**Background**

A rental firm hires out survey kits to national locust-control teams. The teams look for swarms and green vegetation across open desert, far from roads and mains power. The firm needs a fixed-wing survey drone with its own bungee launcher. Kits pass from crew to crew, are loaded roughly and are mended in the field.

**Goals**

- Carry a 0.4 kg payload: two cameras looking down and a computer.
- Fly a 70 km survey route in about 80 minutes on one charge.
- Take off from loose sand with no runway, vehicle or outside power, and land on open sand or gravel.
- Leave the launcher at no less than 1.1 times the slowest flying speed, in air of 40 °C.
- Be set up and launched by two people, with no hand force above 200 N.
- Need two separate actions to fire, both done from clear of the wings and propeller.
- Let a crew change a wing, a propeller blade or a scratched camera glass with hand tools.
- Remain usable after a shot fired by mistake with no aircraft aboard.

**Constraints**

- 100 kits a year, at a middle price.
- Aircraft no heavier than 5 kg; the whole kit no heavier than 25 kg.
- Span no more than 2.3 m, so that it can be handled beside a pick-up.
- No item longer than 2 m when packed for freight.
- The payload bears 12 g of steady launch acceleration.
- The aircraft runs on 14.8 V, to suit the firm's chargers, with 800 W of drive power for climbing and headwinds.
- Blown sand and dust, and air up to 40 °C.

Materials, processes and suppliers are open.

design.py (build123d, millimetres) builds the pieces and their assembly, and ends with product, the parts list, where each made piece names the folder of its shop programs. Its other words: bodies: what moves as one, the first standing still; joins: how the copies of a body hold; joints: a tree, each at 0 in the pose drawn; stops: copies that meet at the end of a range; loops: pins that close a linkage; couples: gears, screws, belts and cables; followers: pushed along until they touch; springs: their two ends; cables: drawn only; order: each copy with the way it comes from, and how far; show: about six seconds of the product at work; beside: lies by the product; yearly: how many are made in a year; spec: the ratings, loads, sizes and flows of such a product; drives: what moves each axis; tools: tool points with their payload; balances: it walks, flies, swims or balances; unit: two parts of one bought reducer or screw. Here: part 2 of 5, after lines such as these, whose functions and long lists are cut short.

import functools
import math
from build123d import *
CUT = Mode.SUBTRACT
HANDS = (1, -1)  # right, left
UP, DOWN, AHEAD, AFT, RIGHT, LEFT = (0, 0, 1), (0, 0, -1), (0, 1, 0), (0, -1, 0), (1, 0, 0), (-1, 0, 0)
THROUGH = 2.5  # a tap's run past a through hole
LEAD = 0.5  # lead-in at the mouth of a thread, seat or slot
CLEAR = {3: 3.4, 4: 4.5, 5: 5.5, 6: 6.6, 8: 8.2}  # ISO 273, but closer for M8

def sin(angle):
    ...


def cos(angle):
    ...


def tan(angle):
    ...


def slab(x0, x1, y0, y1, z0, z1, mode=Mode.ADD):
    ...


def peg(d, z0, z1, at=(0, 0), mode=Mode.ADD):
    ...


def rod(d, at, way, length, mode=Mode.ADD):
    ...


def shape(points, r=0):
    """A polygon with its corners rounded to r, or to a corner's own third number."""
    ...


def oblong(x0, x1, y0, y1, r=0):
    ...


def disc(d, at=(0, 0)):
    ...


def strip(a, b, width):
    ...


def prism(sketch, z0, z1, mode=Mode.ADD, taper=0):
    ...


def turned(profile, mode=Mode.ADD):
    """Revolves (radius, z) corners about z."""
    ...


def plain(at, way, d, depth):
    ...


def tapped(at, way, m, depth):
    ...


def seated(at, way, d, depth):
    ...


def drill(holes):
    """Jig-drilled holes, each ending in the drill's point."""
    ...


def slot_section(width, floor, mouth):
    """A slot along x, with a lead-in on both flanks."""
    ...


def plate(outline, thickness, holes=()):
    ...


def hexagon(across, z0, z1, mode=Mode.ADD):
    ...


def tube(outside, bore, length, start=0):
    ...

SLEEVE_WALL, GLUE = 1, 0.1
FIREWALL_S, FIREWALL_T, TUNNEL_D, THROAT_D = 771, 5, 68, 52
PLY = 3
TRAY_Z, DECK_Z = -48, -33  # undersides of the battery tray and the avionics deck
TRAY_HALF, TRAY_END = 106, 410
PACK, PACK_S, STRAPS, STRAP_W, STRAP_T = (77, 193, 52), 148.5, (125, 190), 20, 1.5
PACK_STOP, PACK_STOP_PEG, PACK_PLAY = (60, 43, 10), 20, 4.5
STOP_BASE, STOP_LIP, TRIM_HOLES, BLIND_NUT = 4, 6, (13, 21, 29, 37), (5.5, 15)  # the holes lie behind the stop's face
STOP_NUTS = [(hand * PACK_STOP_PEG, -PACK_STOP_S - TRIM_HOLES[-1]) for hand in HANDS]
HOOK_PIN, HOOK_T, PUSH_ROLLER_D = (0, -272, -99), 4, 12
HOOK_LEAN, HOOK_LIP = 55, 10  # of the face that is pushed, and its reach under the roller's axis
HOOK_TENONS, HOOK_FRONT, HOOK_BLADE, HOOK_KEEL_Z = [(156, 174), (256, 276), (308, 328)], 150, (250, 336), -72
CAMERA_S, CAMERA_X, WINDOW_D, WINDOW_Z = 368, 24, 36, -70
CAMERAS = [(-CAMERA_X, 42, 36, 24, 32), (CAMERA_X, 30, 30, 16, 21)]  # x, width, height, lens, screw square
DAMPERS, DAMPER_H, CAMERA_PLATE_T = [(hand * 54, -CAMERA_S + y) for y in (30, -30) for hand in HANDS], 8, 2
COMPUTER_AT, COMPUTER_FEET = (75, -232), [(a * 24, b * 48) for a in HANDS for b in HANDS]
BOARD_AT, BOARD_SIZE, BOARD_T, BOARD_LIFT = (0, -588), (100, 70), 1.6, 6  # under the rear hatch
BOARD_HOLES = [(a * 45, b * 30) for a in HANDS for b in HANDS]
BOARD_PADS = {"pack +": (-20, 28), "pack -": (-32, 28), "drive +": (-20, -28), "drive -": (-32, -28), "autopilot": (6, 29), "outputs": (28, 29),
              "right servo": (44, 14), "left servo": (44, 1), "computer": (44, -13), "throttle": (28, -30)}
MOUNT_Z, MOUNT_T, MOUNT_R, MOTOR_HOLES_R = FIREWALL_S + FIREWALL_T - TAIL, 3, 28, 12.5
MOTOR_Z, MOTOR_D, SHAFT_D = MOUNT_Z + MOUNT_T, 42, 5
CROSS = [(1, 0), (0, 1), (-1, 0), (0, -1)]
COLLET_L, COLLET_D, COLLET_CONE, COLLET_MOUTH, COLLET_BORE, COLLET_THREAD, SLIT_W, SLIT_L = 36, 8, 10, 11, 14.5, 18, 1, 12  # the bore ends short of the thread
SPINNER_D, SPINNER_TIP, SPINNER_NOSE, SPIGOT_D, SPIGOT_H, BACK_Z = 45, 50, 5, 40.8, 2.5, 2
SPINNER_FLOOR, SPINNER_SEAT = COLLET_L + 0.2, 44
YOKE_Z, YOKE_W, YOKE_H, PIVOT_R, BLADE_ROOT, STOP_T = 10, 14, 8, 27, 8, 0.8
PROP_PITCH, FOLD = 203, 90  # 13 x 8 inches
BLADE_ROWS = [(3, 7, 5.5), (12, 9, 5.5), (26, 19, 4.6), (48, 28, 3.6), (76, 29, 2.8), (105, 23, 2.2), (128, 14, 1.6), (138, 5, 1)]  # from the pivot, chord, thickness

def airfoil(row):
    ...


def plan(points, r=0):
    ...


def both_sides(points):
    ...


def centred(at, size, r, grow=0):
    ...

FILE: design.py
# ---------------------------------------------------------------- trays and equipment

def tray_outline():
    with BuildSketch() as tray:
        add(plan(both_sides([(42, 66), (42, 96), (64, 150), (TRAY_HALF, 172), (TRAY_HALF, TRAY_END)]), 8))
        for hand in HANDS:
            add(disc(32, (hand * CAMERA_X, -CAMERA_S)), mode=CUT)
            for s in STRAPS:
                add(centred((hand * (PACK[0] + STRAP_T) / 2, -s), (4, STRAP_W + 2), 1), mode=CUT)
            add(strip((hand * 20, -150), (hand * 20, -225), 20), mode=CUT)
            add(strip((hand * 20, -304), (hand * 20, -322), 20), mode=CUT)
        with Locations(*STOP_NUTS):
            Circle(BLIND_NUT[0] / 2 + GLUE, mode=CUT)
        for s0, s1 in HOOK_TENONS:
            add(oblong(-HOOK_T / 2 - GLUE, HOOK_T / 2 + GLUE, -s1 - GLUE, -s0 + GLUE), mode=CUT)
        with Locations(*DAMPERS, *[(COMPUTER_AT[0] + x, COMPUTER_AT[1] + y) for x, y in COMPUTER_FEET]):
            Circle(CLEAR[3] / 2, mode=CUT)
    return tray.sketch


def make_tray():
    return plate(tray_outline(), PLY)


def make_pack_stop():
    """From the face that the pack lies against; one pair of its holes drops over the blind nuts' barrels."""
    width, length, high = PACK_STOP
    side = [(0, 0), (0, high - 3), (-3, high), (-STOP_LIP, high), (-STOP_LIP - 2, STOP_BASE), (-length, STOP_BASE), (-length, 0)]
    with BuildPart() as stop:
        extrude(Plane.YZ * shape(side), amount=width / 2, both=True)
        prism(oblong(-12, 12, 5 - length, -STOP_LIP - 6, 4), 0, STOP_BASE, CUT)
        for x, _ in STOP_NUTS:
            for y in TRIM_HOLES:
                peg(BLIND_NUT[0] + 0.3, 0, high, (x, -y), CUT)
    return stop.part


def blind_nut():  # M4
    with BuildPart() as part:
        turned([(2, -1), (BLIND_NUT[1] / 2, -1), (BLIND_NUT[1] / 2, 0), (BLIND_NUT[0] / 2, 0), (BLIND_NUT[0] / 2, 6), (2, 6)])
    return part.part


def deck_outline():
    with BuildSketch() as deck:
        add(plan(both_sides([(66, 430), (66, 642), (34, 700)]), 8))
        with Locations(*[(BOARD_AT[0] + x, BOARD_AT[1] + y) for x, y in BOARD_HOLES]):
            Circle(CLEAR[3] / 2, mode=CUT)
        add(centred(BOARD_AT, (66, 50), 10), mode=CUT)
        add(oblong(-46, 46, -542, -486, 10), mode=CUT)
    return deck.sketch


def make_deck():
    return plate(deck_outline(), PLY)


def hook_outline():
    """x is the aircraft's y. The notch is open behind and below: its leaning face reaches under the roller and holds the nose down while the push surges and dips, and the roller runs off it as the arm falls."""
    (front, rear), (_, y, z), r = HOOK_BLADE, HOOK_PIN, PUSH_ROLLER_D / 2 + 0.1
    notch = [(y - r, z + r), (y + r * (1 + sin(HOOK_LEAN)) / cos(HOOK_LEAN), z + r, r), (y + (r - HOOK_LIP * sin(HOOK_LEAN)) / cos(HOOK_LEAN), z - HOOK_LIP, 2)]
    steps = sorted([(a, b, PLY) for a, b in HOOK_TENONS] + [(STRAPS[1] - 12, STRAPS[1] + 12, -3)])
    top = [point for a, b, rise in steps for point in ((-a, TRAY_Z), (-a, TRAY_Z + rise), (-b, TRAY_Z + rise), (-b, TRAY_Z))]
    with BuildSketch() as hook:
        add(shape([(-HOOK_FRONT, HOOK_KEEL_Z, 4), (-HOOK_FRONT, TRAY_Z), *top, (-rear, TRAY_Z), (-rear, z + 10, 2), *notch, (y + 16, z - HOOK_LIP, 8), (-front, z + 8, 4), (-front, HOOK_KEEL_Z)]))
        add(strip((-front - 32, z + 32), (20 - rear, z + 32), 20), mode=CUT)
    return hook.sketch


def make_hook():
    return plate(hook_outline(), HOOK_T)


def camera_screws(camera):
    return [(camera[0] + a * camera[4] / 2, b * camera[4] / 2 - CAMERA_S) for a in HANDS for b in HANDS]


def camera_plate_outline():
    with BuildSketch() as part:
        add(centred((0, -CAMERA_S), (122, 74), 7))
        for camera in CAMERAS:
            add(disc(camera[3] + 2, (camera[0], -CAMERA_S)), mode=CUT)
        with Locations(*DAMPERS, *camera_screws(CAMERAS[0]), *camera_screws(CAMERAS[1])):
            Circle(CLEAR[3] / 2, mode=CUT)
    return part.sketch


def make_camera_plate():
    return plate(camera_plate_outline(), CAMERA_PLATE_T)


def make_power_board():
    with BuildPart() as board:
        prism(centred((0, 0), BOARD_SIZE, 3), 0, BOARD_T)
        for at in BOARD_HOLES:
            peg(3.2, 0, BOARD_T, at, CUT)
        for name in ("pack +", "pack -", "drive +", "drive -"):
            peg(3.6, 0, BOARD_T, BOARD_PADS[name], CUT)  # 12 AWG
    return board.part


# width, length, height, and keyed sockets on top
UNITS = {"Autopilot": (84, 44, 15, [(x, y) for y in (13, -13) for x in (-30, -12, 6, 28)]), "Computer": (58, 87, 28, [(-12, 36), (12, 36), (-12, -36), (12, -36)]),
         "Telemetry radio": (28, 50, 12, [(0, 19)]), "Receiver": (22, 40, 10, [(0, 14)]), "Airspeed sensor": (22, 28, 10, [(0, -8)]),
         "Speed controller": (34, 66, 12, [])}
PAD_T, SOCKET_H, PLUG_H = 4, 4, 6
TRAY_TOP, DECK_TOP = TRAY_Z + PLY, DECK_Z + PLY
UNIT_AT = {"Autopilot": (0, -455, DECK_TOP + PAD_T), "Computer": (*COMPUTER_AT, TRAY_TOP + BOARD_LIFT), "Telemetry radio": (88, -318, TRAY_TOP), "Receiver": (-82, -198, TRAY_TOP),
           "Airspeed sensor": (-88, -262, TRAY_TOP), "Speed controller": (0, -662, DECK_TOP)}
PACK_PLUG_AT = (-74, -345, TRAY_TOP)
CAMERA_Z = TRAY_TOP + DAMPER_H + CAMERA_PLATE_T


def sockets(places, z):
    for x, y in places:
        slab(x - 6, x + 6, y - 3, y + 3, z, z + SOCKET_H)
        slab(x - 5, x + 5, y - 2, y + 2, z + 1, z + SOCKET_H, CUT)
        slab(x - 1, x + 1, y, y + 3, z + 2, z + SOCKET_H, CUT)  # the plug's key


def signal_plug():
    with BuildPart() as plug:
        slab(-5.02, 5.02, -2, 2, 0, PLUG_H)  # friction lock
        slab(-0.9, 0.9, 2, 3, 1.2, PLUG_H)
    return plug.part


def servo_socket():
    with BuildPart() as socket:
        sockets([(0, 0)], 0)
    return socket.part


def damper():
    with BuildPart() as part:
        turned([(0, -6), (1.5, -6), (1.5, 0), (4, 0), (4, DAMPER_H), (1.5, DAMPER_H), (1.5, DAMPER_H + 6), (0, DAMPER_H + 6)])
    return part.part


def unit(name):
    width, length, high, places = UNITS[name]
    with BuildPart() as part:
        prism(centred((0, 0), (width, length), 3), 0, high)
        sockets(places, high)
        if name in ("Computer", "Speed controller"):  # heat sink
            for x in range(4 - width // 2, width // 2 - 2, 5):
                slab(x, x + 1.5, -26, 26, high, high + 6)
        if name == "Computer":
            prism(centred((0, 0), (width, length + 18), 3), 0, BOARD_T)  # mounting flange
            for at in COMPUTER_FEET:
                peg(CLEAR[3], 0, BOARD_T, at, CUT)
        if name == "Telemetry radio":
            rod(7, (0, -length / 2, high / 2), AFT, 62)  # aerial
    return part.part


def pad_outline():
    return centred((0, 0), (80, 40), 3)


def make_autopilot_pad():
    return plate(pad_outline(), PAD_T)


def camera(spec):
    _, width, high, lens, square = spec
    with BuildPart() as part:
        prism(centred((0, 0), (width, width), 2), 0, high)
        peg(lens, -28, 0)
        peg(lens - 5, -28, -27, mode=CUT)
        with GridLocations(square, square, 2, 2):
            peg(3, 0, 6, mode=CUT)
        sockets([(0, -8)], high)
    return part.part


def satellite_receiver():
    with BuildPart() as part:
        turned([(0, 0), (23, 0), (23, 10), (8.5, 10), (8.5, 44, 3), (0, 44)])
    return part.part


def pack():
    with BuildPart() as part:
        slab(-PACK[0] / 2, PACK[0] / 2, -PACK[1] / 2, PACK[1] / 2, 0, PACK[2])
        fillet(part.edges().filter_by(Axis.Y), 3)
    return part.part


def strap():
    with BuildPart() as part:
        band = oblong(-PACK[0] / 2 - STRAP_T, PACK[0] / 2 + STRAP_T, -PLY - STRAP_T, PACK[2] + STRAP_T, 2.5) - oblong(-PACK[0] / 2, PACK[0] / 2, -PLY, PACK[2], 1)
        extrude(Plane.XZ * band, amount=STRAP_W / 2, both=True)
    return part.part


def pack_connector(male):
    """XT90: the halves meet at y = 0."""
    with BuildPart() as half:
        extrude(Plane.XZ * shape([(-10.5, 0), (10.5, 0), (10.5, 7), (7, 10.5), (-10.5, 10.5)]), amount=20, dir=AHEAD if male else AFT)
        for x in (-5.5, 5.5):
            rod(4.5 if male else 4.46, (x, 0, 5), AFT, 10 if male else 10.5, Mode.ADD if male else CUT)
    return half.part


# ---------------------------------------------------------------- motor and folding propeller

FIREWALL_HOLES = [tapped((x * MOUNT_R, y * MOUNT_R, FIREWALL_T), DOWN, 3, FIREWALL_T + THROUGH) for x, y in CROSS]


def firewall_outline():
    return disc(TUNNEL_D - 2 * GLUE) - disc(45)


def make_firewall():
    return plate(firewall_outline(), FIREWALL_T, FIREWALL_HOLES)


def motor_mount_outline():
    with BuildSketch() as mount:
        Circle(15)
        SlotCenterToCenter(2 * MOUNT_R, 10)
        SlotCenterToCenter(2 * MOUNT_R, 10, rotation=90)
        Circle(5, mode=CUT)
        with Locations(*[(x * r, y * r) for r in (MOUNT_R, MOTOR_HOLES_R) for x, y in CROSS]):  # the motor's 25 x 25 cross
            Circle(CLEAR[3] / 2, mode=CUT)
    return mount.sketch


def make_motor_mount():
    return plate(motor_mount_outline(), MOUNT_T)


def motor_stator():
    with BuildPart() as stator:
        turned([(2.55, 0), (MOTOR_D / 2 - 1, 0), (MOTOR_D / 2, 3), (MOTOR_D / 2, 14), (17.5, 14), (17.5, 42), (2.55, 42)])
        for x, y in CROSS:
            peg(3, 0, 7, (x * MOTOR_HOLES_R, y * MOTOR_HOLES_R), CUT)
    return stator.part


def motor_rotor():
    end = COLLET_BORE - 2 - MOTOR_Z
    with BuildPart() as rotor:
        turned([(0, 1), (SHAFT_D / 2, 1), (SHAFT_D / 2, 42.1), (6, 42.1), (6, 45), (18, 45), (18, 14.5), (MOTOR_D / 2, 14.5), (MOTOR_D / 2, 46), (16, 50), (SHAFT_D / 2, 50), (SHAFT_D / 2, end), (0, end)])
        with PolarLocations(12, 6):
            peg(7, 44, 51, mode=CUT)
    return rotor.part


def cone_r(z):
    return COLLET_MOUTH / 2 - (COLLET_MOUTH - COLLET_D) / 2 * z / COLLET_CONE


CONE_END = COLLET_CONE * (COLLET_MOUTH - CLEAR[8]) / (COLLET_MOUTH - COLLET_D)
COLLET_PROFILE = [(COLLET_MOUTH / 2, 0), (COLLET_D / 2, COLLET_CONE), (COLLET_D / 2, COLLET_L - 0.8), (COLLET_D / 2 - 0.8, COLLET_L)]
COLLET_HOLES = [tapped((0, 0, COLLET_L), DOWN, 3, 8)]


def make_collet():
    with BuildPart() as collet:
        turned([(0, 0), *COLLET_PROFILE, (0, COLLET_L)])
        drill([seated((0, 0, 0), UP, SHAFT_D, COLLET_BORE), *COLLET_HOLES])
        slab(-8, 8, -SLIT_W / 2, SLIT_W / 2, 0, SLIT_L, CUT)
    return collet.part


BACK_TOP, YOKE_SLOT = YOKE_Z + SPIGOT_H, YOKE_W + 0.1
BACK_OUTSIDE = [(SPINNER_D / 2 - 0.5, BACK_Z), (SPINNER_D / 2, BACK_Z + 0.5), (SPINNER_D / 2, YOKE_Z), (SPIGOT_D / 2, YOKE_Z), (SPIGOT_D / 2, BACK_TOP - 0.5), (SPIGOT_D / 2 - 0.5, BACK_TOP)]
BACK_INSIDE = [(cone_r(BACK_Z), BACK_Z), (CLEAR[8] / 2, CONE_END), (CLEAR[8] / 2, BACK_TOP)]


def make_backplate():
    with BuildPart() as back:
        turned(BACK_OUTSIDE + BACK_INSIDE[::-1])
        extrude(slot_section(YOKE_SLOT, YOKE_Z, BACK_TOP), amount=SPINNER_D, both=True, mode=CUT)
    return back.part

FORK_FLOOR, YOKE_END, BLADE_SLOT = PIVOT_R - YOKE_H / 2 - 0.05, PIVOT_R + 4, BLADE_ROOT + 0.2
YOKE_HOLES = [seated((hand * PIVOT_R, YOKE_W / 2, YOKE_H / 2), AFT, 3.1, YOKE_W + 1) for hand in HANDS]


def make_yoke():
    with BuildPart() as yoke:
        slab(-YOKE_END, YOKE_END, -YOKE_W / 2, YOKE_W / 2, 0, YOKE_H)
        for hand in HANDS:
            extrude(slot_section(BLADE_SLOT, FORK_FLOOR, YOKE_END).moved(Rot(0, 90 * hand, 0)), amount=YOKE_H, dir=UP, mode=CUT)
        peg(CLEAR[8], 0, YOKE_H, mode=CUT)
        drill(YOKE_HOLES)
    return yoke.part


def stop_plate_outline():
    with BuildSketch() as part:
        Circle(9)
        RectangleRounded(2 * FORK_FLOOR - 1, 7, 1)
        Circle(4.2, mode=CUT)
    return part.sketch


def make_stop_plate():
    return plate(stop_plate_outline(), STOP_T)


SPINNER_ARC = ((SPINNER_TIP - YOKE_Z) ** 2 + (SPINNER_D / 2 - SPINNER_NOSE) ** 2) / (SPINNER_D - 2 * SPINNER_NOSE)
SPINNER_INSIDE = [(SPIGOT_D / 2 + 0.1, YOKE_Z), (SPIGOT_D / 2 + 0.1, YOKE_Z + 4), (12, SPINNER_FLOOR)]
SPINNER_SLOT_W, SPINNER_SLOT_TOP = YOKE_W + 0.6, YOKE_Z + YOKE_H + STOP_T + 0.7


def make_spinner():
    with BuildPart() as spinner:
        with BuildSketch(Plane.XZ):
            with BuildLine():
                Polyline((SPINNER_D / 2, YOKE_Z), *SPINNER_INSIDE, (CLEAR[3] / 2, SPINNER_FLOOR), (CLEAR[3] / 2, SPINNER_SEAT), (3, SPINNER_SEAT), (3, SPINNER_TIP), (SPINNER_NOSE, SPINNER_TIP))
                RadiusArc((SPINNER_NOSE, SPINNER_TIP), (SPINNER_D / 2, YOKE_Z), SPINNER_ARC)
            make_face()
        revolve(axis=Axis.Z)
        slab(-30, 30, -SPINNER_SLOT_W / 2, SPINNER_SLOT_W / 2, YOKE_Z, SPINNER_SLOT_TOP, CUT)
    return spinner.part


def blade():
    """About its pivot; the square heel stops it at full spread."""
    r = YOKE_H / 2
    with BuildPart() as part:
        add(Solid.make_loft([airfoil((x, -chord / 2, chord / 2, 0.35 * thick, 0.65 * thick, 0, 0.2, 0)).rotate(Axis.X, -math.degrees(math.atan(PROP_PITCH / (2 * math.pi * (PIVOT_R + x)))))
                             for x, chord, thick in BLADE_ROWS]))
        extrude(Plane.XZ * shape([(-r, -r), (r + 1, -r), (r + 1, r), (-r, r, r)]), amount=BLADE_ROOT / 2, both=True)
        rod(3.1, (0, -6, 0), AHEAD, 12, CUT)
    return part.part


# ================================================================ LAUNCHER
# x to the right, y up the rail from its foot, z above the rail's underside.
# The winch in the rail's foot stretches four strands of cord between the anchor and the block; the rope halves their pull and doubles the stroke.
# To cock: stake the foot down, let the cords down (18 turns) and pull the winch's clutch out. Slide the carriage back onto the pawl: it draws the line off against the drum's drag, so line and rope stay taut.
# Then put in the safety pin, push the clutch home and wind the anchor in (82 turns, 60 N at most). The winch's load brake holds at every point.
# To renew the cords: unrig rope and line, part the rail, draw block and anchor out together, and take one cheek and one disc off. The loops slip over the ends of the bars.

SLOPE, SHEET_T, SHEET, SHEET_AT = 15, 1, (950, 860), (-20, -405)
RAIL_W, RAIL_T, RAIL_JOINT, RAIL_END = 100, 2, 1550, 2875  # extruded square tube
FOOT_WELD, HEAD_WELD = 315, 2745  # the router takes 1,250 mm, so the plain ends are butt-welded on and dressed flush, beyond the rollers' travel
HALF, INSIDE = RAIL_W / 2, RAIL_W / 2 - RAIL_T
CELL_PITCH, CELL_L, CELL_H, TOP_STRUT, CELL_R = 140, 126, 72, 9, 3
SIDE_STRUT, SIDE_LEAN, SIDE_R = 22, 45, 6  # the diagonals in the sides, and their windows' corners
# from, to, first cell, cells in a side, cells in top and floor
REAR_RAIL, FRONT_RAIL = (FOOT_WELD, RAIL_JOINT, 755, 5, 5), (RAIL_JOINT, HEAD_WELD, 1770, 6, 7)
FOOT_TUBE, HEAD_TUBE = (0, FOOT_WELD, 0, 0, 0), (HEAD_WELD, RAIL_END, 0, 0, 0)
TOP_WINDOWS = [(1458, 1538), (1562, 1660), (1674, 1756)]
SPLICE_L, SPLICE_T, SPLICE_H, SPLICE_FOOT, SPLICE_R = 220, 2, 86, 28, 2
SPLICE_NEAR, SPLICE_FAR, SPLICE_X, SPLICE_Z = 20, 90, 30, 74  # the screws: from the joint; in the floor; in the sides
SPLICE_FLOOR_SCREWS = [(hand * SPLICE_X, RAIL_JOINT + y) for y in (-SPLICE_NEAR, SPLICE_NEAR) for hand in HANDS]
SPLICE_SIDE_SCREWS = [(RAIL_JOINT + y, SPLICE_Z) for y in (-SPLICE_FAR, -SPLICE_NEAR, SPLICE_NEAR, SPLICE_FAR)]
CLINCH_HOLE, SPLICE_FOOT_L, SPLICE_TAPER = 8.7, 70, (10, 60)  # the upright widens from the foot between these heights
PAWL_WINDOW = (335, 690, -10, 30)  # in the floor: from, to, left, right
BAR_D, BAR_HOLE, BAR_THREAD = 15, 15.25, 16  # the cross bars pass through both walls, so the scatter of the tube's width does not matter
FAIRLEAD, PAWL_PIVOT, PULLEY_AT = (333, 84), (470, 84), (2930, 78)  # y, z
LEG_BARS_Z, LEG_Y = (14, 78), 2830
BRACKET_BARS, LEG_BARS = [(2775, HALF), (2803, HALF)], [(LEG_Y, z) for z in LEG_BARS_Z]
BARS = [FAIRLEAD, PAWL_PIVOT, *BRACKET_BARS, *LEG_BARS]
LUG_R, LUG_T = 16, 4
STROKE, OVERTRAVEL = 1750, 6
PAWL_T, PAWL_SWING, PAWL_NOSE, PAWL_SLOT, OVER_CENTRE = 5, 9, (675, 122), (600, 684), 2
PAWL_SLEEVE_D, PAWL_FLANGE_D, PAWL_FLANGE_T = 18, 22, 3
LATCH_BEARING, SHIM_T = (12, 16, 24, 13), 0.5  # NA 4901: the hook rolls off it, at 140 N on the lanyard
CLIP_X, CLIP_SLOT, CLIP_GROOVE = LATCH_BEARING[3] / 2 + SHIM_T + 0.1, 1.1, 11.5  # DIN 471
SAFETY_PIN, SAFETY_HOLE, LANYARD_EYE = (396, 76), 6.15, (351, 65)  # the pin stands behind all of the cocked carriage
SPRING_Y, SPRING_Z, SPRING_D, SPRING_WIRE, SPRING_FREE, SPRING_COILS = 372, 66, 14.5, 1.2, 42, 7
ROPE_D, LINE_D, CORD_D, CORD_X = 5, 4, 14, 24
WINCH, WINCH_HALF, WINCH_BASE, WINCH_RATIO, CRANK_R = (40, 170), 44, 8, 12, 160  # from, to
DRUM_AT, DRUM_D, DRUM_X, WORM_AT, WORM_D, WORM_WHEEL_D, CRANK_HOLE = (133, 55), 48, (-35, 10), (29, 88), 24, 64, 20  # y, z; x, y
WINCH_SCREWS = [(hand * 22, y) for y in (58, 152) for hand in HANDS]
CLUTCH_AT, CLUTCH_THROW = (20, 48, 60), 8  # the knob is reached through the rail's open foot
ANCHOR_DISC_D, TAKE_UP, LET_DOWN = 67, 1120, 245  # wound home, the discs meet the winch
ANCHOR = (WINCH[1] + ANCHOR_DISC_D / 2 + 0.5, RAIL_T + ANCHOR_DISC_D / 2 + 0.05)
STAKE_W, STAKE_T, STAKE_L, STAKE_POINT = 40, 4, 750, 55  # driven 680 into loose sand, four hold 2,600 N against the shot's 1,100 N of recoil; the carriage's blow jolts the launcher ahead
STAKE_AT, STAKE_EYE, STAKE_PLAY, STAKE_PLATE_T, STAKE_RIM = (88, 280, 68), (22, 20, 10), 2, 5, 9  # inner x, outer x, y; the eye for drawing it: from corner and head, size
STAKE_WINDOW = (-32, 32, 72, 140)
BLOCK_Y, BLOCK_BARS, BLOCK_END, CHEEK_X, CHEEK_SEAT, CHEEK_PLAY, CHEEK_H, BLOCK_NECK = 1795, 58, 20, 32, 7, 2.4, 94, 12
BLOCK_Z = RAIL_T + CHEEK_H / 2 + 0.05
SHEAVE_ROOT, SHEAVE_D = 46, 58
PULLEY_ROOT, PULLEY_D = 84, 98
RIM_W, GROOVE_W, WHEEL_BEARING = 19, 6, (15, 21.4, 35, 11)
GUARD_GAP, GUARD_T, GUARD_HUB, SHEAVE_SKIRT, PULLEY_SKIRT = 1, 2, 20, 15, 35  # a slack rope cannot pass the gap; the skirts reach over the nips

SIDE_X, SIDE_T, CARRIAGE, SIDE_TOP, TOP_T = 56, 6, (2310, 2580), 136, 5
TONGUE_ROOT, TONGUE_DEEP = 2380, 8  # aft of here the top plate is thicker, for the cradle
TOP_Z = SIDE_TOP + TOP_T
TONGUE_Z = TOP_Z - TONGUE_DEEP
ROLLER_D, FLANGE_D, ROLLER_X, FLANGE_T = 28, 36, 38, 4.6
ROLLER_BEARING = (10, 13.8, 22, 6)  # two sealed 6900-2RS meet over the rail's wall, rated 2.5 kN together
RAIL_PLAY = 0.7  # over the scatter of the extruded section
FLANGE_X, AXLE_D, AXLE_L, AXLE_SPIGOT = HALF + RAIL_PLAY, 12, 86, 18.5  # each spigot carries two bearings and a shim, and enters the side plate
AXLES = [(2350, RAIL_W + ROLLER_D / 2), (2545, RAIL_W + ROLLER_D / 2), (2335, -ROLLER_D / 2 - RAIL_PLAY), (2535, -ROLLER_D / 2 - RAIL_PLAY)]
BAYS, BAY_Z, BAY_STRUT = [(2325, 2436), (2450, 2538)], (14, 102), 10
TOP_SCREWS_Y = (2325, 2400, 2490, 2558, 2566, 2574)  # three at the front, where the push arm pries the top plate up
STRIKER_SCREWS = [(y, z) for y in (2547, 2559, 2571) for z in (30, 70)]
CONTACT_Y, STRIKER_T, STRIKER_BACK, STRIKER_OUT, STRIKER_H = 2610, 6, 2540, 97, 92
REAR_STOP_D, REAR_STOP_H, REAR_STOP_X = 20, 20, -24
REAR_STOP_Y = AXLES[2][0] - STROKE - OVERTRAVEL - (AXLE_D + REAR_STOP_D) / 2

BUFFER_X, BUFFER_Z, TOP_BUFFER_Z, TIE_X = 76, (26, 74), 147, 22
BUFFER_D, BUFFER_NOSE, BUFFER_PAD, BUFFER_SEAT, GUIDE_Y, GUIDE_T, BRACKET_Y = 30, 28, 32, (22, 45), 2657, 6, 2755
BUFFER_STROKE = 80  # at rest the cords keep them pressed home
BRACKET_T, SIDE_BRACKET, SIDE_FOOT_NOSE, TOP_BRACKET, TOP_UPRIGHT, ARCH = 12, (44, 57, 96), 28, (RAIL_W, 56, 65), 60, (32, 30)  # extruded angles: x, y, z sizes
TOP_BRACKET_SCREWS = [(hand * 41, y) for y in (2763, 2802) for hand in HANDS]
BACKING_W, BACKING_T, BACKING_RIM = 94, 8, (14, 10)  # under the top wall, out to the side walls, which take the top buffer's moment
HANDLE_X, HANDLE_Y, HANDLE_H, HANDLE_D = 36, 2852, 84, 14
LEG_W, LEG_WALL, SPLAY, FOOT_R, WEDGE_W, WEDGE_Z, WEDGE_TOP_T = 25, 1.5, 18, 14, 25, (-16, 90), 12
LEG_OVER, LEG_SCREWS = 10, (50, 108)  # the leg's end over the wedge's, and its screws from that end
LEG_TOP = Vector(HALF + LUG_T + WEDGE_TOP_T - LEG_OVER * sin(SPLAY) + LEG_W / 2 * cos(SPLAY), LEG_Y, WEDGE_Z[1] + LEG_OVER * cos(SPLAY) + LEG_W / 2 * sin(SPLAY))
LEG_L = 880
FOOT_H = (LEG_TOP.Z + (LEG_Y * sin(SLOPE) + SHEET_T - FOOT_R) / cos(SLOPE)) / cos(SPLAY) - LEG_L  # to the centre of the foot's dome, which stands on the ground

# As the carriage stops, arms and posts ring at 150 MPa and the tongue at 115; in an empty shot at 290 and 210, or 420 and 290 if the rail cannot give. 7075-T6 yields at 500.
CROSS_Y, CROSS_W, CROSS_H, CROSS_END, CROSS_SLOTS, CROSS_SLOT_W, CROSS_SLOT_DEEP = 2220, 16, 15, 370, [(80, 145), (165, 230), (250, 315)], 6, 3
CROSS_ROOT_W, CROSS_SHOULDER_W, CROSS_TAPER, TONGUE_HALF = 22, 25, (64, 320), 56
SOCKET, SOCKET_SCREWS, THUMB_X, THUMB_SEAT = (80, 44, 23), [(a * 32, b * 16) for a in HANDS for b in HANDS], 22, 2
POST_W, POST_L, POST_FOOT, POST_NECK, POST_HEAD, WHEEL_Z, WHEEL_D, WHEEL_W, WHEEL_HUB = 10, 400, 45, 6, 12, 546, 65, 24, 30
POST_X, POST_Z = CROSS_END - 6, TOP_Z + CROSS_H
ELBOW_T, ELBOW_BOLTS = 2, [(340, TOP_Z + CROSS_H / 2), (351, TOP_Z + CROSS_H / 2), (POST_X, POST_Z + 26)]
ARM_PIVOT, ARM_W, ARM_WALL, ARM_L, ARM_TAIL, ARM_PIN, ARM_FALL = (2560, 162), 20, 3, 329, 9, 343, 43
TIP_T, TIP_BOLTS, DOUBLER_L, DOUBLER_BOLT = 2, (283, 310), 75, 62
ARM_ROOT_W = ARM_W + 2 * TIP_T
PIVOT_D, PIVOT_BUSH = 8, (10, 8.05, 8)
FORK_W, FORK_FLOOR_T, FORK_WALL, FORK_BACK, FORK_SCREWS, STOP_D = 35, 7, 5, 2440, (2490, 2570), 8
STOP_LEVER, STOP_W, PRESS = 30, 16, 0.03  # the arm bears on a flat block
ARM_STOP = (ARM_PIVOT[0] - (ARM_W + STOP_W) / 2, ARM_PIVOT[1] + STOP_LEVER)
# It falls with 15 J (26 in an empty shot) onto a wedge of 90 Shore A urethane, which is squeezed evenly: by a quarter, and by a third.
BUMPER_FACE, BUMPER_NOSE, BUMPER_PIN, BUMPER_PIN_D = (12, 43), 42, (ARM_PIVOT[0] + 34, ARM_PIVOT[1] - 6), 6  # along the arm; ahead of the pivot

FLIGHT_AT, BANK, HEADING, CLIMB, CRADLE_PITCH = (385, 6150, 195), 10.5, 3, 1, 2.5


def on_side(x, y=0, z=0):
    """A flat piece standing along the rail: its x is the rail's y, its thickness runs to the right."""
    return Plane(origin=(x, y, z), x_dir=AHEAD, z_dir=RIGHT).location


def across(x, y, z):
    """A flat piece standing across the rail: its thickness runs aft."""
    return Plane(origin=(x, y, z), x_dir=RIGHT, z_dir=AFT).location


def rolled(hand, z=HALF):
    """Turns a piece that is even above and below over for the left side."""
    return Pos(0, 0, z) * Rot(0, 90 - 90 * hand, 0)


def triangles(length, high, strut, crossed):
    """The windows of one lattice cell, about its middle."""
    a, b = length / 2, high / 2
    along, up = (strut / 2 * math.hypot(length, high) / side for side in (high, length))
    if crossed:
        windows = [[(along - a, b), (a - along, b), (0, up)], [(a, b - up), (a, up - b), (along, 0)]]
    else:
        windows = [[(along - a, b), (a, b), (a, up - b)]]
    return [shape([(k * x, k * y) for x, y in window], CELL_R) for window in windows for k in HANDS]


def side_windows():
    """The windows of one cell in the rail's side, about its middle. They are short along the chords, where the rollers run."""
    a, b, along = CELL_L / 2, CELL_H / 2, SIDE_STRUT / 2 / sin(SIDE_LEAN)
    window = [(along - b / tan(SIDE_LEAN), b), (a, b), (a, -b), (along + b / tan(SIDE_LEAN), -b)]
    return [shape([(k * x, k * y) for x, y in window], SIDE_R) for k in HANDS]


def lattice(rail, count, crossed):
    """Cell by cell, the windows of one face."""
    cell = triangles(CELL_L, CELL_H, TOP_STRUT, crossed) if crossed else side_windows()
    return [[window.moved(Pos(rail[2] + k * CELL_PITCH + CELL_L / 2, 0)) for window in cell] for k in range(count)]


def rail_faces(rail):
    """For top, floor and both sides: the face's plane (x along the rail), its lattice, its other windows, and its drilled holes."""
    def own(things, place):
        return [thing for thing in things if rail[0] < place(thing) < rail[1]]

    def face(plane, cells, windows, holes):
        return plane, cells, own(windows, lambda window: window.bounding_box().center().X), own(holes, lambda hole: hole[0])
    handle_screws = [(hand * HANDLE_X, HANDLE_Y) for hand in HANDS]
    top = face(Plane(origin=(0, 0, RAIL_W), x_dir=AHEAD, z_dir=UP), lattice(rail, rail[4], True),
               [*[oblong(y0, y1, -CELL_H / 2, CELL_H / 2, CELL_R) for y0, y1 in TOP_WINDOWS], oblong(*PAWL_SLOT, -PAWL_T / 2 - 1, PAWL_T / 2 + 1, CELL_R)],
               [(WORM_AT[1], -WORM_AT[0], CRANK_HOLE), *[(y, -x, CLEAR[6]) for x, y in [(0, SPRING_Y), *handle_screws]], *[(y, -x, CLEAR[5]) for x, y in TOP_BRACKET_SCREWS]])
    floor = face(Plane(origin=(0, 0, 0), x_dir=AHEAD, z_dir=DOWN), lattice(rail, rail[4], True), [oblong(*PAWL_WINDOW, 8)],
                 [*[(y, x, CLEAR[6]) for x, y in [(REAR_STOP_X, REAR_STOP_Y), *WINCH_SCREWS, *SPLICE_FLOOR_SCREWS]], *[(y, x, 14) for x, y in handle_screws]])  # the last are ways for the driver
    cells = lattice(rail, rail[3], False)
    sizes = {**dict.fromkeys(BARS, BAR_HOLE), **dict.fromkeys(SPLICE_SIDE_SCREWS, CLEAR[6]), SAFETY_PIN: SAFETY_HOLE, PAWL_PIVOT: PAWL_SLEEVE_D + 0.25}
    sides = [face(Plane(origin=(hand * HALF, 0, HALF), x_dir=AHEAD, z_dir=(hand, 0, 0)), cells if hand > 0 else [[mirror(window, Plane.XZ, mode=Mode.PRIVATE) for window in cell] for cell in cells], [],
                  [(y, hand * (z - HALF), d) for (y, z), d in sizes.items()]) for hand in HANDS]
    return [top, floor, *sides]


def rail_channel(rail):
    faces = [(plane, [window for cell in cells for window in cell] + windows + [disc(d, (x, y)) for x, y, d in holes]) for plane, cells, windows, holes in rail_faces(rail)]
    with BuildPart() as part:
        slab(-HALF, HALF, rail[0], rail[1], 0, RAIL_W)
        slab(-INSIDE, INSIDE, rail[0], rail[1], RAIL_T, RAIL_W - RAIL_T, CUT)
        for plane, openings in faces:
            if openings:
                with BuildSketch(plane):
                    add(openings)
                extrude(amount=-RAIL_T, mode=CUT)
    return part.part


def make_rear_channel():
    return rail_channel(REAR_RAIL)


def make_front_channel():
    return rail_channel(FRONT_RAIL)


def make_foot_tube():
    return rail_channel(FOOT_TUBE)


def make_head_tube():
    return rail_channel(HEAD_TUBE)


def pulley_cheek_outline():
    """About the pulley's axis; x runs along the rail."""
    back, low = LEG_Y - LUG_R - PULLEY_AT[0], LEG_BARS_Z[0] - LUG_R - PULLEY_AT[1]
    with BuildSketch() as cheek:
        add(shape([(back, low, 6), (back + 2 * LUG_R + 6, low, 12), (LUG_R, -LUG_R + 4, 12), (LUG_R, LUG_R, 12), (back, LUG_R, 6)]))
        add(shape([(back + 2 * LUG_R, low + 20), (-LUG_R - 4, -2), (back + 2 * LUG_R, 2)], 4), mode=CUT)
        with Locations((0, 0), *[(LEG_Y - PULLEY_AT[0], z - PULLEY_AT[1]) for z in LEG_BARS_Z]):
            Circle(CLEAR[6] / 2, mode=CUT)
    return cheek.sketch


def make_pulley_cheek():
    return plate(pulley_cheek_outline(), LUG_T)


def splice_edge():
    """One end of the upright, from above the bend: y, z and the corner's radius."""
    return [(SPLICE_FOOT_L / 2, SPLICE_TAPER[0], 6), (SPLICE_L / 2, SPLICE_TAPER[1], 6), (SPLICE_L / 2, SPLICE_H, 6)]


def make_splice():
    """From the rail's inner corner, at the joint."""
    t, edge = SPLICE_T, [(SPLICE_FOOT_L / 2, 0, 0), *splice_edge()]
    section = shape([(-SPLICE_FOOT, 0), (0, 0, SPLICE_R + t), (0, SPLICE_H), (-t, SPLICE_H), (-t, t, SPLICE_R), (-SPLICE_FOOT, t)])
    with BuildPart() as splice:
        extrude(Plane.XZ * section, amount=SPLICE_L / 2, both=True)
        extrude(Plane.YZ * shape(edge + [(-y, z, r) for y, z, r in edge[::-1]]), amount=SPLICE_FOOT, both=True, mode=Mode.INTERSECT)
        for hand in HANDS:
            peg(CLINCH_HOLE, 0, t, (SPLICE_X - INSIDE, hand * SPLICE_NEAR), CUT)
        for y, z in SPLICE_SIDE_SCREWS:
            rod(CLINCH_HOLE, (0, y - RAIL_JOINT, z - RAIL_T), LEFT, t, CUT)
    return splice.part


def bar_holes(length):
    return [tapped((0, 0, 0), UP, 6, BAR_THREAD), tapped((0, 0, length), DOWN, 6, BAR_THREAD)]


def bar_profile(d, length):
    return [(d / 2 - 0.5, 0), (d / 2, 0.5), (d / 2, length - 0.5), (d / 2 - 0.5, length)]


AXLE_OVER, SPIGOT_R = AXLE_L + 2 * AXLE_SPIGOT, ROLLER_BEARING[0] / 2 - 0.01  # slides into the 6900 bearings
AXLE_END = [(SPIGOT_R - LEAD, 0), (SPIGOT_R, LEAD), (SPIGOT_R, AXLE_SPIGOT), (AXLE_D / 2 - 0.3, AXLE_SPIGOT), (AXLE_D / 2, AXLE_SPIGOT + 0.3)]
AXLE_PROFILE = AXLE_END + [(r, AXLE_OVER - z) for r, z in AXLE_END[::-1]]
BAR_FIT = BAR_D - 0.02  # slides into the 6202 bearing
BLOCK_BAR_L = 2 * (CHEEK_X + CHEEK_SEAT)
BLOCK_BAR_END = [(BLOCK_NECK / 2 - 0.5, 0), (BLOCK_NECK / 2, 0.5), (BLOCK_NECK / 2, CHEEK_SEAT), (BAR_FIT / 2 - LEAD, CHEEK_SEAT), (BAR_FIT / 2, CHEEK_SEAT + LEAD)]  # the neck passes the cheek, so the screw doesn't crush it
BLOCK_BAR_PROFILE = BLOCK_BAR_END + [(r, BLOCK_BAR_L - z) for r, z in BLOCK_BAR_END[::-1]]


def bar(profile):
    length = profile[-1][1]
    with BuildPart() as part:
        turned([(0, 0), *profile, (0, length)])
        drill(bar_holes(length))
    return part.part


def make_cross_bar():
    return bar(bar_profile(BAR_FIT, RAIL_W))


def make_pulley_bar():
    return bar(bar_profile(BAR_FIT, RAIL_W))


def make_block_bar():
    return bar(BLOCK_BAR_PROFILE)


def make_axle():
    return bar(AXLE_PROFILE)


TOP_AXLE_PROFILE = [(min(r, AXLE_D / 2 - 0.01), z) for r, z in AXLE_PROFILE]  # slides into the NA 4901 bearing
CLIP_GROOVES = [(AXLE_OVER / 2 + hand * CLIP_X, AXLE_OVER / 2 + hand * (CLIP_X + CLIP_SLOT)) for hand in (-1, 1)]


def make_top_axle():
    """Circlips keep the latch roller, or the rope's eye, in the middle."""
    with BuildPart() as axle:
        add(bar(TOP_AXLE_PROFILE))
        for a, b in CLIP_GROOVES:
            turned([(CLIP_GROOVE / 2, a), (AXLE_D, a), (AXLE_D, b), (CLIP_GROOVE / 2, b)], CUT)
    return axle.part


ROLLER_BEARINGS_X = [AXLE_L / 2, AXLE_L / 2 + ROLLER_BEARING[3]]
ROLLER_SPACER = (14, ROLLER_BEARING[0] + 0.1, SIDE_X - AXLE_L / 2 - 2 * ROLLER_BEARING[3])  # outside, bore, length
PUSH_PIN = (8, 5.2, ARM_W)
PUSH_ROLLER = (PUSH_ROLLER_D, PUSH_PIN[0] + 0.1, ARM_W - 0.6)
PAWL_SLEEVE_X = PAWL_T / 2 + 0.25  # each sleeve goes in from outside, up to the pawl; the pivot bar ends inside, at the flange
PAWL_SLEEVE_L, PAWL_SLEEVE_BORE = HALF + PAWL_FLANGE_T - PAWL_SLEEVE_X, (BAR_HOLE, HALF - PAWL_SLEEVE_X)
PAWL_SLEEVE_OUTSIDE = [(PAWL_SLEEVE_D / 2 - 0.3, 0), (PAWL_SLEEVE_D / 2, 0.3), (PAWL_SLEEVE_D / 2, HALF - PAWL_SLEEVE_X), (PAWL_FLANGE_D / 2, HALF - PAWL_SLEEVE_X), (PAWL_FLANGE_D / 2, PAWL_SLEEVE_L)]


def make_pawl_sleeve():
    bore, depth = PAWL_SLEEVE_BORE
    return wheel_section(PAWL_SLEEVE_OUTSIDE, [(bore / 2, 0), (bore / 2, depth), (CLEAR[6] / 2, depth), (CLEAR[6] / 2, PAWL_SLEEVE_L)])


def make_push_pin():
    return tube(*PUSH_PIN)


def make_push_roller():
    return tube(*PUSH_ROLLER)


def bearing_ring(bearing, inner):
    bore, land, outside, width = bearing
    with BuildPart() as ring:
        if inner:
            turned([(bore / 2, 0), (land / 2, 0), (land / 2, width), (bore / 2, width)])
        else:
            turned([(land / 2 + 0.3, 0), (outside / 2, 0, 0.3), (outside / 2, width, 0.3), (land / 2 + 0.3, width)])
    return ring.part


def wheel_section(outside, inside):
    with BuildPart() as part:
        turned(outside + inside[::-1])
    return part.part


ROLLER_L, ROLLER_SEAT = FLANGE_X + FLANGE_T - ROLLER_X, AXLE_L / 2 - ROLLER_X
ROLLER_OUTSIDE = [(ROLLER_D / 2 - 0.5, 0), (ROLLER_D / 2, 0.5), (ROLLER_D / 2, ROLLER_L - FLANGE_T), (FLANGE_D / 2, ROLLER_L - FLANGE_T), (FLANGE_D / 2, ROLLER_L - 0.5), (FLANGE_D / 2 - 0.5, ROLLER_L)]
ROLLER_BORE = ROLLER_BEARING[2] / 2 - 0.045  # pressed on; its shoulder keeps it in, and the rail keeps it out
ROLLER_INSIDE = [(9, 0), (9, ROLLER_SEAT), (ROLLER_BORE, ROLLER_SEAT), (ROLLER_BORE, ROLLER_L - 0.5), (ROLLER_BORE + 0.5, ROLLER_L)]


def make_roller():
    return wheel_section(ROLLER_OUTSIDE, ROLLER_INSIDE)


WHEEL_BORE, BEARING_HALF = WHEEL_BEARING[2] / 2 - 0.04, WHEEL_BEARING[3] / 2  # the bearing is pressed in
WHEEL_INSIDE = [(14.5, -RIM_W / 2), (14.5, -BEARING_HALF), (WHEEL_BORE, -BEARING_HALF), (WHEEL_BORE, RIM_W / 2 - LEAD), (WHEEL_BORE + LEAD, RIM_W / 2)]
WHEEL_CLIP = (37, BEARING_HALF, BEARING_HALF + 1.6)  # DIN 472: the groove's diameter, from, to
GUARD_X = RIM_W / 2 + GUARD_GAP


def rope_wheel(root, d):
    """About z = 0."""
    rim = [(d / 2, -RIM_W / 2), (d / 2, -GROOVE_W / 2), (root / 2, -GROOVE_W / 2), (root / 2, GROOVE_W / 2), (d / 2, GROOVE_W / 2), (d / 2, RIM_W / 2)]
    with BuildPart() as wheel:
        add(wheel_section(rim, WHEEL_INSIDE))
        peg(*WHEEL_CLIP, mode=CUT)
    return wheel.part


def make_pulley():
    return rope_wheel(PULLEY_ROOT, PULLEY_D)


def make_sheave():
    return rope_wheel(SHEAVE_ROOT, SHEAVE_D)


def guard_half(d, skirt, hub_end):
    """From the middle of its wheel: a hood that is open toward -x, and a hub that keeps the bearing's inner ring in place."""
    def hood(r):
        return (disc(2 * r) & oblong(0, r, -r, r)) + oblong(-skirt, 0, -r, r)
    with BuildPart() as guard:
        prism(hood(d / 2 + GUARD_GAP + GUARD_T), 0.15, GUARD_X + GUARD_T)
        prism(hood(d / 2 + GUARD_GAP), 0, GUARD_X, CUT)
        peg(GUARD_HUB, BEARING_HALF + 0.15, hub_end)
        peg(BAR_D + 0.4, 0, hub_end, mode=CUT)
    return guard.part


def make_pulley_guard():
    """One of two halves; its forked tail slides over the upper leg bar, on either side of the rope's eye."""
    bar_x, half = LEG_Y - PULLEY_AT[0], BAR_D / 2 + 0.3
    with BuildPart() as guard:
        add(guard_half(PULLEY_D, PULLEY_SKIRT, HALF))
        prism(shape([(-PULLEY_SKIRT, 22), (bar_x - half, half + 5, 2), (bar_x - half, half, 2), (bar_x + half, half, 5), (bar_x + half, -half, 5), (bar_x - half, -half, 2), (bar_x - half, -half - 5, 2), (-PULLEY_SKIRT, -22)]),
              GUARD_X, GUARD_X + GUARD_T)
    return guard.part


def make_block_cheek():
    """x runs along the rail from between the bars; the outer face, at +z, is a skid toward the rail's wall. It carries half of the sheave's guard."""
    a, b, t = BLOCK_BARS / 2 + BLOCK_END, CHEEK_H / 2, INSIDE - CHEEK_PLAY - CHEEK_X
    guard = guard_half(SHEAVE_D, SHEAVE_SKIRT, CHEEK_X)
    with BuildPart() as cheek:
        prism(oblong(-a, a, -b, b, 4), 0, t)
        chamfer(cheek.edges().group_by(Axis.Z)[-1], 2.5)
        for hand in HANDS:
            prism(oblong(7 - a, a - 7, hand * 13, hand * (b - 12), 4), 0, t, CUT)
            peg(BLOCK_NECK + 0.3, 0, t, (hand * BLOCK_BARS / 2, 0), CUT)
            peg(19, CHEEK_SEAT, t, (hand * BLOCK_BARS / 2, 0), CUT)
        add(guard.moved(Pos(BLOCK_BARS / 2, 0, -CHEEK_X) * Rot(0, 0, 180)))
    return cheek.part


def make_anchor_disc():
    """It keeps the anchor's bar square in the rail, and low enough to pass under the pawl."""
    r, t = ANCHOR_DISC_D / 2, INSIDE - CHEEK_PLAY - CHEEK_X
    return wheel_section([(r, 0), (r, t - 2), (r - 2, t)], [(BLOCK_NECK / 2 + 0.15, 0), (BLOCK_NECK / 2 + 0.15, CHEEK_SEAT - 0.4), (r - 4, CHEEK_SEAT - 0.4), (r - 4, t)])


CORD_SPAN, CORD_SLOPE = math.dist(ANCHOR, (BLOCK_Y, BLOCK_Z)), math.degrees(math.atan2(BLOCK_Z - ANCHOR[1], BLOCK_Y - ANCHOR[0]))


def cord_ring():
    span, r = CORD_SPAN, (BAR_FIT + CORD_D) / 2
    with BuildPart() as ring:
        with BuildLine() as path:
            Line((r, 0), (r, span))
            ThreePointArc((r, span), (0, span + r), (-r, span))
            Line((-r, span), (-r, 0))
            ThreePointArc((-r, 0), (0, -r), (r, 0))
        with BuildSketch(Plane(origin=(r, 0, 0), z_dir=AHEAD)):
            Circle(CORD_D / 2)
        sweep(path=path.wire())
    return ring.part


PAWL_HOLES = [seated((0, 0, PAWL_T), DOWN, BAR_HOLE, PAWL_T + 1)]


def pawl_outline():
    """About its pivot. The hook's face leans back a little more than square to the pull, so that it stays in."""
    y0, z0 = PAWL_PIVOT
    catch, top = Vector(AXLES[0][0] - STROKE, AXLES[0][1]), RAIL_W - RAIL_T
    lean = math.degrees(math.atan2(catch.Y - z0, catch.X - y0)) + OVER_CENTRE
    touch = catch + Vector(cos(lean), sin(lean)) * (LATCH_BEARING[2] / 2)
    foot, tip = ((touch.X + (touch.Y - z) * tan(lean), z) for z in (top, PAWL_NOSE[1]))
    heel, eye = z0 + (top - z0 - (y0 - 388) * sin(PAWL_SWING)) / cos(PAWL_SWING), LANYARD_EYE[0]
    points = [(y0 + 15, 93), (575, 93), (582, top), foot, tip, (tip[0] + 12, tip[1], 4), (PAWL_NOSE[0], top + 3, 2), (PAWL_NOSE[0], 92, 2), (600, 75, 20), (y0, 69, 20), (405, 67, 10), (388, SPRING_Z - 9, 4),
              (eye - 7, SPRING_Z - 9, 6), (eye - 7, LANYARD_EYE[1] + 7, 6), (eye + 7, LANYARD_EYE[1] + 7, 4), (SPRING_Y - 10, SPRING_Z), (SPRING_Y - 4, SPRING_Z), (SPRING_Y - 4, SPRING_Z + 4, 1), (SPRING_Y + 4, SPRING_Z + 4, 1),
              (SPRING_Y + 4, SPRING_Z), (SPRING_Y + 11, SPRING_Z), (388, heel), (y0 - 15, 93)]
    with BuildSketch() as pawl:
        add(shape(points))
        add(disc(26, PAWL_PIVOT))
        add(disc(CLEAR[6], SAFETY_PIN), mode=CUT)
        add(disc(6, LANYARD_EYE), mode=CUT)
    return pawl.sketch.moved(Pos(-y0, -z0))


def make_pawl():
    return plate(pawl_outline(), PAWL_T, PAWL_HOLES)


def make_pawl_spring():
    return tube(SPRING_D, SPRING_D - 2 * SPRING_WIRE, RAIL_W - RAIL_T - SPRING_Z)


def rear_stop():
    with BuildPart() as stop:
        peg(REAR_STOP_D, -REAR_STOP_H, 0)
        peg(6, 0, 10)
    return stop.part


def safety_pin():
    with BuildPart() as pin:
        rod(6, (0, 0, 0), RIGHT, RAIL_W + 18)
        with Locations((RAIL_W + 11.5, 2.3, 0)):
            Sphere(1.25)  # the sprung ball rises behind the far wall
        with Locations((-9, 0, 0)):
            Torus(12, 1)
    return pin.part


def winch_case():
    """In the rail's frame: base, gear case, and a hood over the drum."""
    (y, z), hood = DRUM_AT, WINCH[1] - DRUM_AT[0]
    side = shape([(WORM_AT[1] - 18, RAIL_T), (WINCH[1], RAIL_T), (WINCH[1], z + hood, 12), (WORM_AT[1] - 18, z + hood, 12)])
    with BuildPart() as case:
        slab(-WINCH_HALF, WINCH_HALF, *WINCH, RAIL_T, RAIL_T + WINCH_BASE)
        extrude(Plane.YZ * side, amount=WINCH_HALF, both=True)
        slab(DRUM_X[0] - 3.5, DRUM_X[1] + 3.5, WORM_AT[1] - 14, WINCH[1], z - hood + 2, z + hood - 4, CUT)
        rod(WORM_WHEEL_D + 1, (WORM_AT[0] - 10.5, y, z), RIGHT, 21, CUT)
        rod(16.1, (-WINCH_HALF + 1.5, y, z), RIGHT, 2 * WINCH_HALF - 3, CUT)
        peg(WORM_D + 1, z - 20.1, z + 20.1, WORM_AT, CUT)
        peg(16.1, z - 30.1, RAIL_W, WORM_AT, CUT)
        for at in WINCH_SCREWS:
            peg(6, RAIL_T, RAIL_T + 13, at, CUT)
        roller_y = y - DRUM_D / 2 - LINE_D - 5.3  # the pressure roller keeps the turns tight; it is drawn fixed on its sprung arm
        slab(DRUM_X[0] + 5, DRUM_X[1] - 5, WORM_AT[1] - 15, roller_y, z - 1.5, z + 1.5)
        rod(10, (DRUM_X[0] + 1, roller_y, z), RIGHT, DRUM_X[1] - DRUM_X[0] - 2)
        rod(16, CLUTCH_AT, AHEAD, WORM_AT[1] - 17 - CLUTCH_AT[1])
        rod(6.1, CLUTCH_AT, AHEAD, 5, CUT)
        rod(10.1, Vector(CLUTCH_AT) + (0, 5, 0), AHEAD, CLUTCH_THROW + 4, CUT)
    return case.part


def winch_clutch():
    """From the face of its boss, pushed home."""
    with BuildPart() as knob:
        turned([(0, -CLUTCH_THROW - 9), (5, -CLUTCH_THROW - 9), (5, -CLUTCH_THROW - 5), (3, -CLUTCH_THROW - 5), (3, 1), (6, 1), (6, 7), (12, 10, 1), (12, 15, 2), (0, 15)])
    return knob.part


def winch_drum():
    """Along z: drum, and the worm wheel on the same shaft."""
    with BuildPart() as drum:
        peg(16, 1.6 - WINCH_HALF, WINCH_HALF - 1.6)
        peg(DRUM_D, *DRUM_X)
        for x in (DRUM_X[0] - 3, DRUM_X[1]):
            peg(DRUM_D + 16, x, x + 3)
        peg(WORM_WHEEL_D, WORM_AT[0] - 10, WORM_AT[0] + 10)
    return drum.part

def winch_worm():
    with BuildPart() as worm:
        peg(16, -30, RAIL_W - RAIL_T - 1 - DRUM_AT[1])
        peg(WORM_D, -20, 20)
        hexagon(10.1, 24, 50, CUT)  # the crank comes in through the rail's top
    return worm.part


def winch_crank():
    with BuildPart() as crank:
        prism(strip((0, 0), (CRANK_R, 0), 22), 0, 6)
        peg(16, -25, 0)
        hexagon(10, -41, -25)
        with Locations((CRANK_R, 0, 6)):
            Cylinder(11, 85, align=(Align.CENTER, Align.CENTER, Align.MIN))
    return crank.part


STAKE_HOLES = [plain((STAKE_EYE[0], STAKE_T, STAKE_EYE[1]), AFT, STAKE_EYE[2], STAKE_T + 1)]
STAKE_DEEP = (STAKE_W + STAKE_T) * sin(45)  # from its corner to the edges of its legs


def make_stake():
    """An angle, from its head; the point is sawn off aslant."""
    with BuildPart() as stake:
        prism(shape([(0, 0), (STAKE_W, 0), (STAKE_W, STAKE_T), (STAKE_T, STAKE_T), (STAKE_T, STAKE_W), (0, STAKE_W)]), 0, STAKE_L)
        split(bisect_by=Plane(origin=(0, 0, STAKE_L), z_dir=(tan(STAKE_POINT), tan(STAKE_POINT), 1)), keep=Keep.BOTTOM)
        drill(STAKE_HOLES)
    return stake.part


def make_stake_plate():
    """Under the rail's foot, on the winch's screws. An ear on each side takes two stakes, their hollow sides aft, three widths apart."""
    (inner, outer, y), half = STAKE_AT, STAKE_DEEP + STAKE_PLAY
    back, tip = y - STAKE_DEEP / 2 - STAKE_PLAY, y + STAKE_DEEP / 2 + STAKE_PLAY / sin(45)
    edge = [(outer + half + STAKE_RIM, WINCH[0], 10), (outer + half + STAKE_RIM, y, 20), (outer + STAKE_RIM, tip + STAKE_RIM, 20), (WINCH_HALF, tip + STAKE_RIM + 24, 12), (WINCH_HALF, WINCH[1], 5)]
    with BuildSketch() as outline:
        add(shape(edge + [(-u, v, r) for u, v, r in edge[::-1]]))
        for x in (inner, outer, -inner, -outer):
            add(shape([(-half, back), (half, back), (half, tip - half), (0, tip), (-half, tip - half)], 1).moved(Pos(x, 0)), mode=CUT)
        add(oblong(*STAKE_WINDOW, 12), mode=CUT)
        with Locations(*WINCH_SCREWS):
            Circle(CLEAR[6] / 2, mode=CUT)
    return plate(outline.sketch, STAKE_PLATE_T)


def sheet_outline():
    return centred((0, 0), SHEET, 5)


def make_ground_sheet():
    return plate(sheet_outline(), SHEET_T)


# ---------------------------------------------------------------- head and legs

BRACKET_R, ARCH_R, SHOULDER_R = 12, 8.5, 6.5
SIDE_BRACKET_SEATS = [(BUFFER_X - HALF, z - HALF) for z in BUFFER_Z]
SIDE_BRACKET_HOLES = [tapped((BUFFER_X - HALF, 0, 0), AHEAD, 5, BRACKET_T + THROUGH), *[plain((0, y - BRACKET_Y, z - HALF), RIGHT, CLEAR[6], BRACKET_T + 1) for y, z in BRACKET_BARS]]


def seat_outline(at):
    """Of a buffer's spigot, through a bracket's upright."""
    return Plane.XZ * disc(BUFFER_SEAT[0], at)


def side_bracket_outline():
    w, _, h = SIDE_BRACKET
    return Plane.XZ * shape([(0, -h / 2), (w, -h / 2, BRACKET_R), (w, h / 2, BRACKET_R), (0, h / 2)])


def side_foot_outline():
    _, length, h = SIDE_BRACKET
    edge = [(0, h / 2), (BRACKET_T, h / 2), (length, SIDE_FOOT_NOSE / 2)]
    return Plane.YZ * shape(edge + [(y, -z) for y, z in edge[::-1]])


def make_side_bracket():
    with BuildPart() as bracket:
        extrude(side_bracket_outline(), amount=BRACKET_T, dir=AHEAD)
        extrude(side_foot_outline(), amount=BRACKET_T, dir=RIGHT)
        for at in SIDE_BRACKET_SEATS:
            extrude(seat_outline(at), amount=BRACKET_T, dir=AHEAD, mode=CUT)
        drill(SIDE_BRACKET_HOLES)
    return bracket.part


TOP_BRACKET_SEAT = (0, TOP_BUFFER_Z - RAIL_W)
TOP_BRACKET_HOLES = [*[tapped((hand * TIE_X, 0, TOP_BUFFER_Z - RAIL_W), AHEAD, 5, BRACKET_T + THROUGH) for hand in HANDS],
                     *[plain((x, y - BRACKET_Y, 0), UP, CLEAR[5], BRACKET_T + 1) for x, y in TOP_BRACKET_SCREWS]]
BACKING_HOLES = [tapped((x, y - BRACKET_Y, BACKING_T), DOWN, 5, BACKING_T + THROUGH) for x, y in TOP_BRACKET_SCREWS]


def top_bracket_outline():
    w, _, h = TOP_BRACKET
    edge = [(w / 2, 0, 0), (w / 2, BRACKET_T, 0), (TOP_UPRIGHT / 2, BRACKET_T, SHOULDER_R), (TOP_UPRIGHT / 2, h, 8)]
    return Plane.XZ * shape(edge + [(-x, z, r) for x, z, r in edge[::-1]])


def arch_outline():
    return Plane.XZ * oblong(-ARCH[0] / 2, ARCH[0] / 2, -ARCH_R - 1, ARCH[1], ARCH_R)


def make_top_bracket():
    """Its feet stand over the rail's side walls; the rope runs through its arch."""
    w, length, _ = TOP_BRACKET
    with BuildPart() as bracket:
        extrude(top_bracket_outline(), amount=BRACKET_T, dir=AHEAD)
        slab(-w / 2, w / 2, 0, length, 0, BRACKET_T)
        extrude(arch_outline(), amount=length, dir=AHEAD, mode=CUT)
        extrude(seat_outline(TOP_BRACKET_SEAT), amount=BRACKET_T, dir=AHEAD, mode=CUT)
        drill(TOP_BRACKET_HOLES)
    return bracket.part


def backing_outline():
    half, length, (side, end) = BACKING_W / 2, TOP_BRACKET[1], BACKING_RIM
    return oblong(-half, half, 0, length, 2) - oblong(side - half, half - side, end, length - end, 6)


def make_backing_plate():
    return plate(backing_outline(), BACKING_T, BACKING_HOLES)


def side_guide_outline():
    with BuildSketch() as guide:
        add(strip((0, BUFFER_Z[0] - HALF), (0, BUFFER_Z[1] - HALF), 38))
        for z in BUFFER_Z:
            add(disc(BUFFER_NOSE + 0.3, (0, z - HALF)), mode=CUT)
        Circle(CLEAR[5] / 2, mode=CUT)
    return guide.sketch


def make_side_guide():
    return plate(side_guide_outline(), GUIDE_T)


def top_guide_outline():
    with BuildSketch() as guide:
        Circle(19)
        add(strip((-TIE_X, 0), (TIE_X, 0), 16))
        Circle(BUFFER_NOSE / 2 + 0.15, mode=CUT)
        for hand in HANDS:
            add(disc(CLEAR[5], (hand * TIE_X, 0)), mode=CUT)
    return guide.sketch


def make_top_guide():
    return plate(top_guide_outline(), GUIDE_T)


# Each buffer is a twin-tube oil dashpot (ISO VG 10), drawn pressed home
# A wiper keeps the sand out of the gland. Each is filled and bled, rod out, through the screw in its upper end.
PAD_L, GLAND_END, GLAND_THREAD, GLAND_RING, ROD_D, ROD_THREAD, PISTON_L = 20, 44, 25, (23, 1.5), 7.95, 8, 8
LINER_D, LINER_BORE, LINER, JACKET = 18, 16, (41, 143), (24, 30, 140)  # the liner's ends; the body's bore and its ends
ROD_SEAL, SEAL_WASHER, WIPER = (8, 15.3, 3.2), (18, 8.4, 1.5), (14, 3.5, 5.5)  # rod, housing and its length; outside, bore, thickness; housing, case and depth of its seat
PISTON_Z, BUFFER_END = LINER[0] + BUFFER_STROKE, BRACKET_Y - CONTACT_Y + BUFFER_SEAT[1]
WASHER_Z, BUFFER_FLOOR = LINER[0] - SEAL_WASHER[2], BUFFER_END - 8
SEAL_Z, BLEED_SEAL = WASHER_Z - ROD_SEAL[2], (11, 6.7, 1)
BLEED_HOLE = tapped((0, 0, BUFFER_END), DOWN, 6, BUFFER_END - BUFFER_FLOOR + THROUGH)
RETURN_D, RETURN_WIRE, RETURN_COILS, RETURN_FREE = 15, 1.3, 29, 185  # 20 N with the rod out, 52 N pressed home
METERING = [*[(way, 2.5) for way in (18, 34, 48, 59, 68, 74, 78)], (84, 1)]  # the piston's travel to each hole, and its size
LINER_HOLES = [*[plain((LINER_D / 2, 0, PISTON_L + way), LEFT, d, 4) for way, d in METERING], *[plain((x * LINER_D / 2, y * LINER_D / 2, 7), (-x, -y, 0), 7, 5) for x, y in CROSS]]
BUFFER_OUTSIDE = [(BUFFER_NOSE / 2 - 0.3, JACKET[1]), (BUFFER_NOSE / 2, JACKET[1] + 0.3), (BUFFER_NOSE / 2, GUIDE_Y + GUIDE_T - CONTACT_Y), (BUFFER_D / 2, GUIDE_Y + GUIDE_T - CONTACT_Y),
                  (BUFFER_D / 2, BRACKET_Y - CONTACT_Y), (BUFFER_SEAT[0] / 2 - 0.05, BRACKET_Y - CONTACT_Y), (BUFFER_SEAT[0] / 2 - 0.05, BUFFER_END - 1), (BUFFER_SEAT[0] / 2 - 1.05, BUFFER_END)]
RING_SEAT = [(13, JACKET[1]), (12.7, JACKET[1] + 0.5), (12.7, JACKET[1] + 2.5)]
BUFFER_BORES = [(JACKET[0], JACKET[2]), (LINER_D + 0.25, LINER[1]), (LINER_BORE, BUFFER_FLOOR)]  # diameter, floor
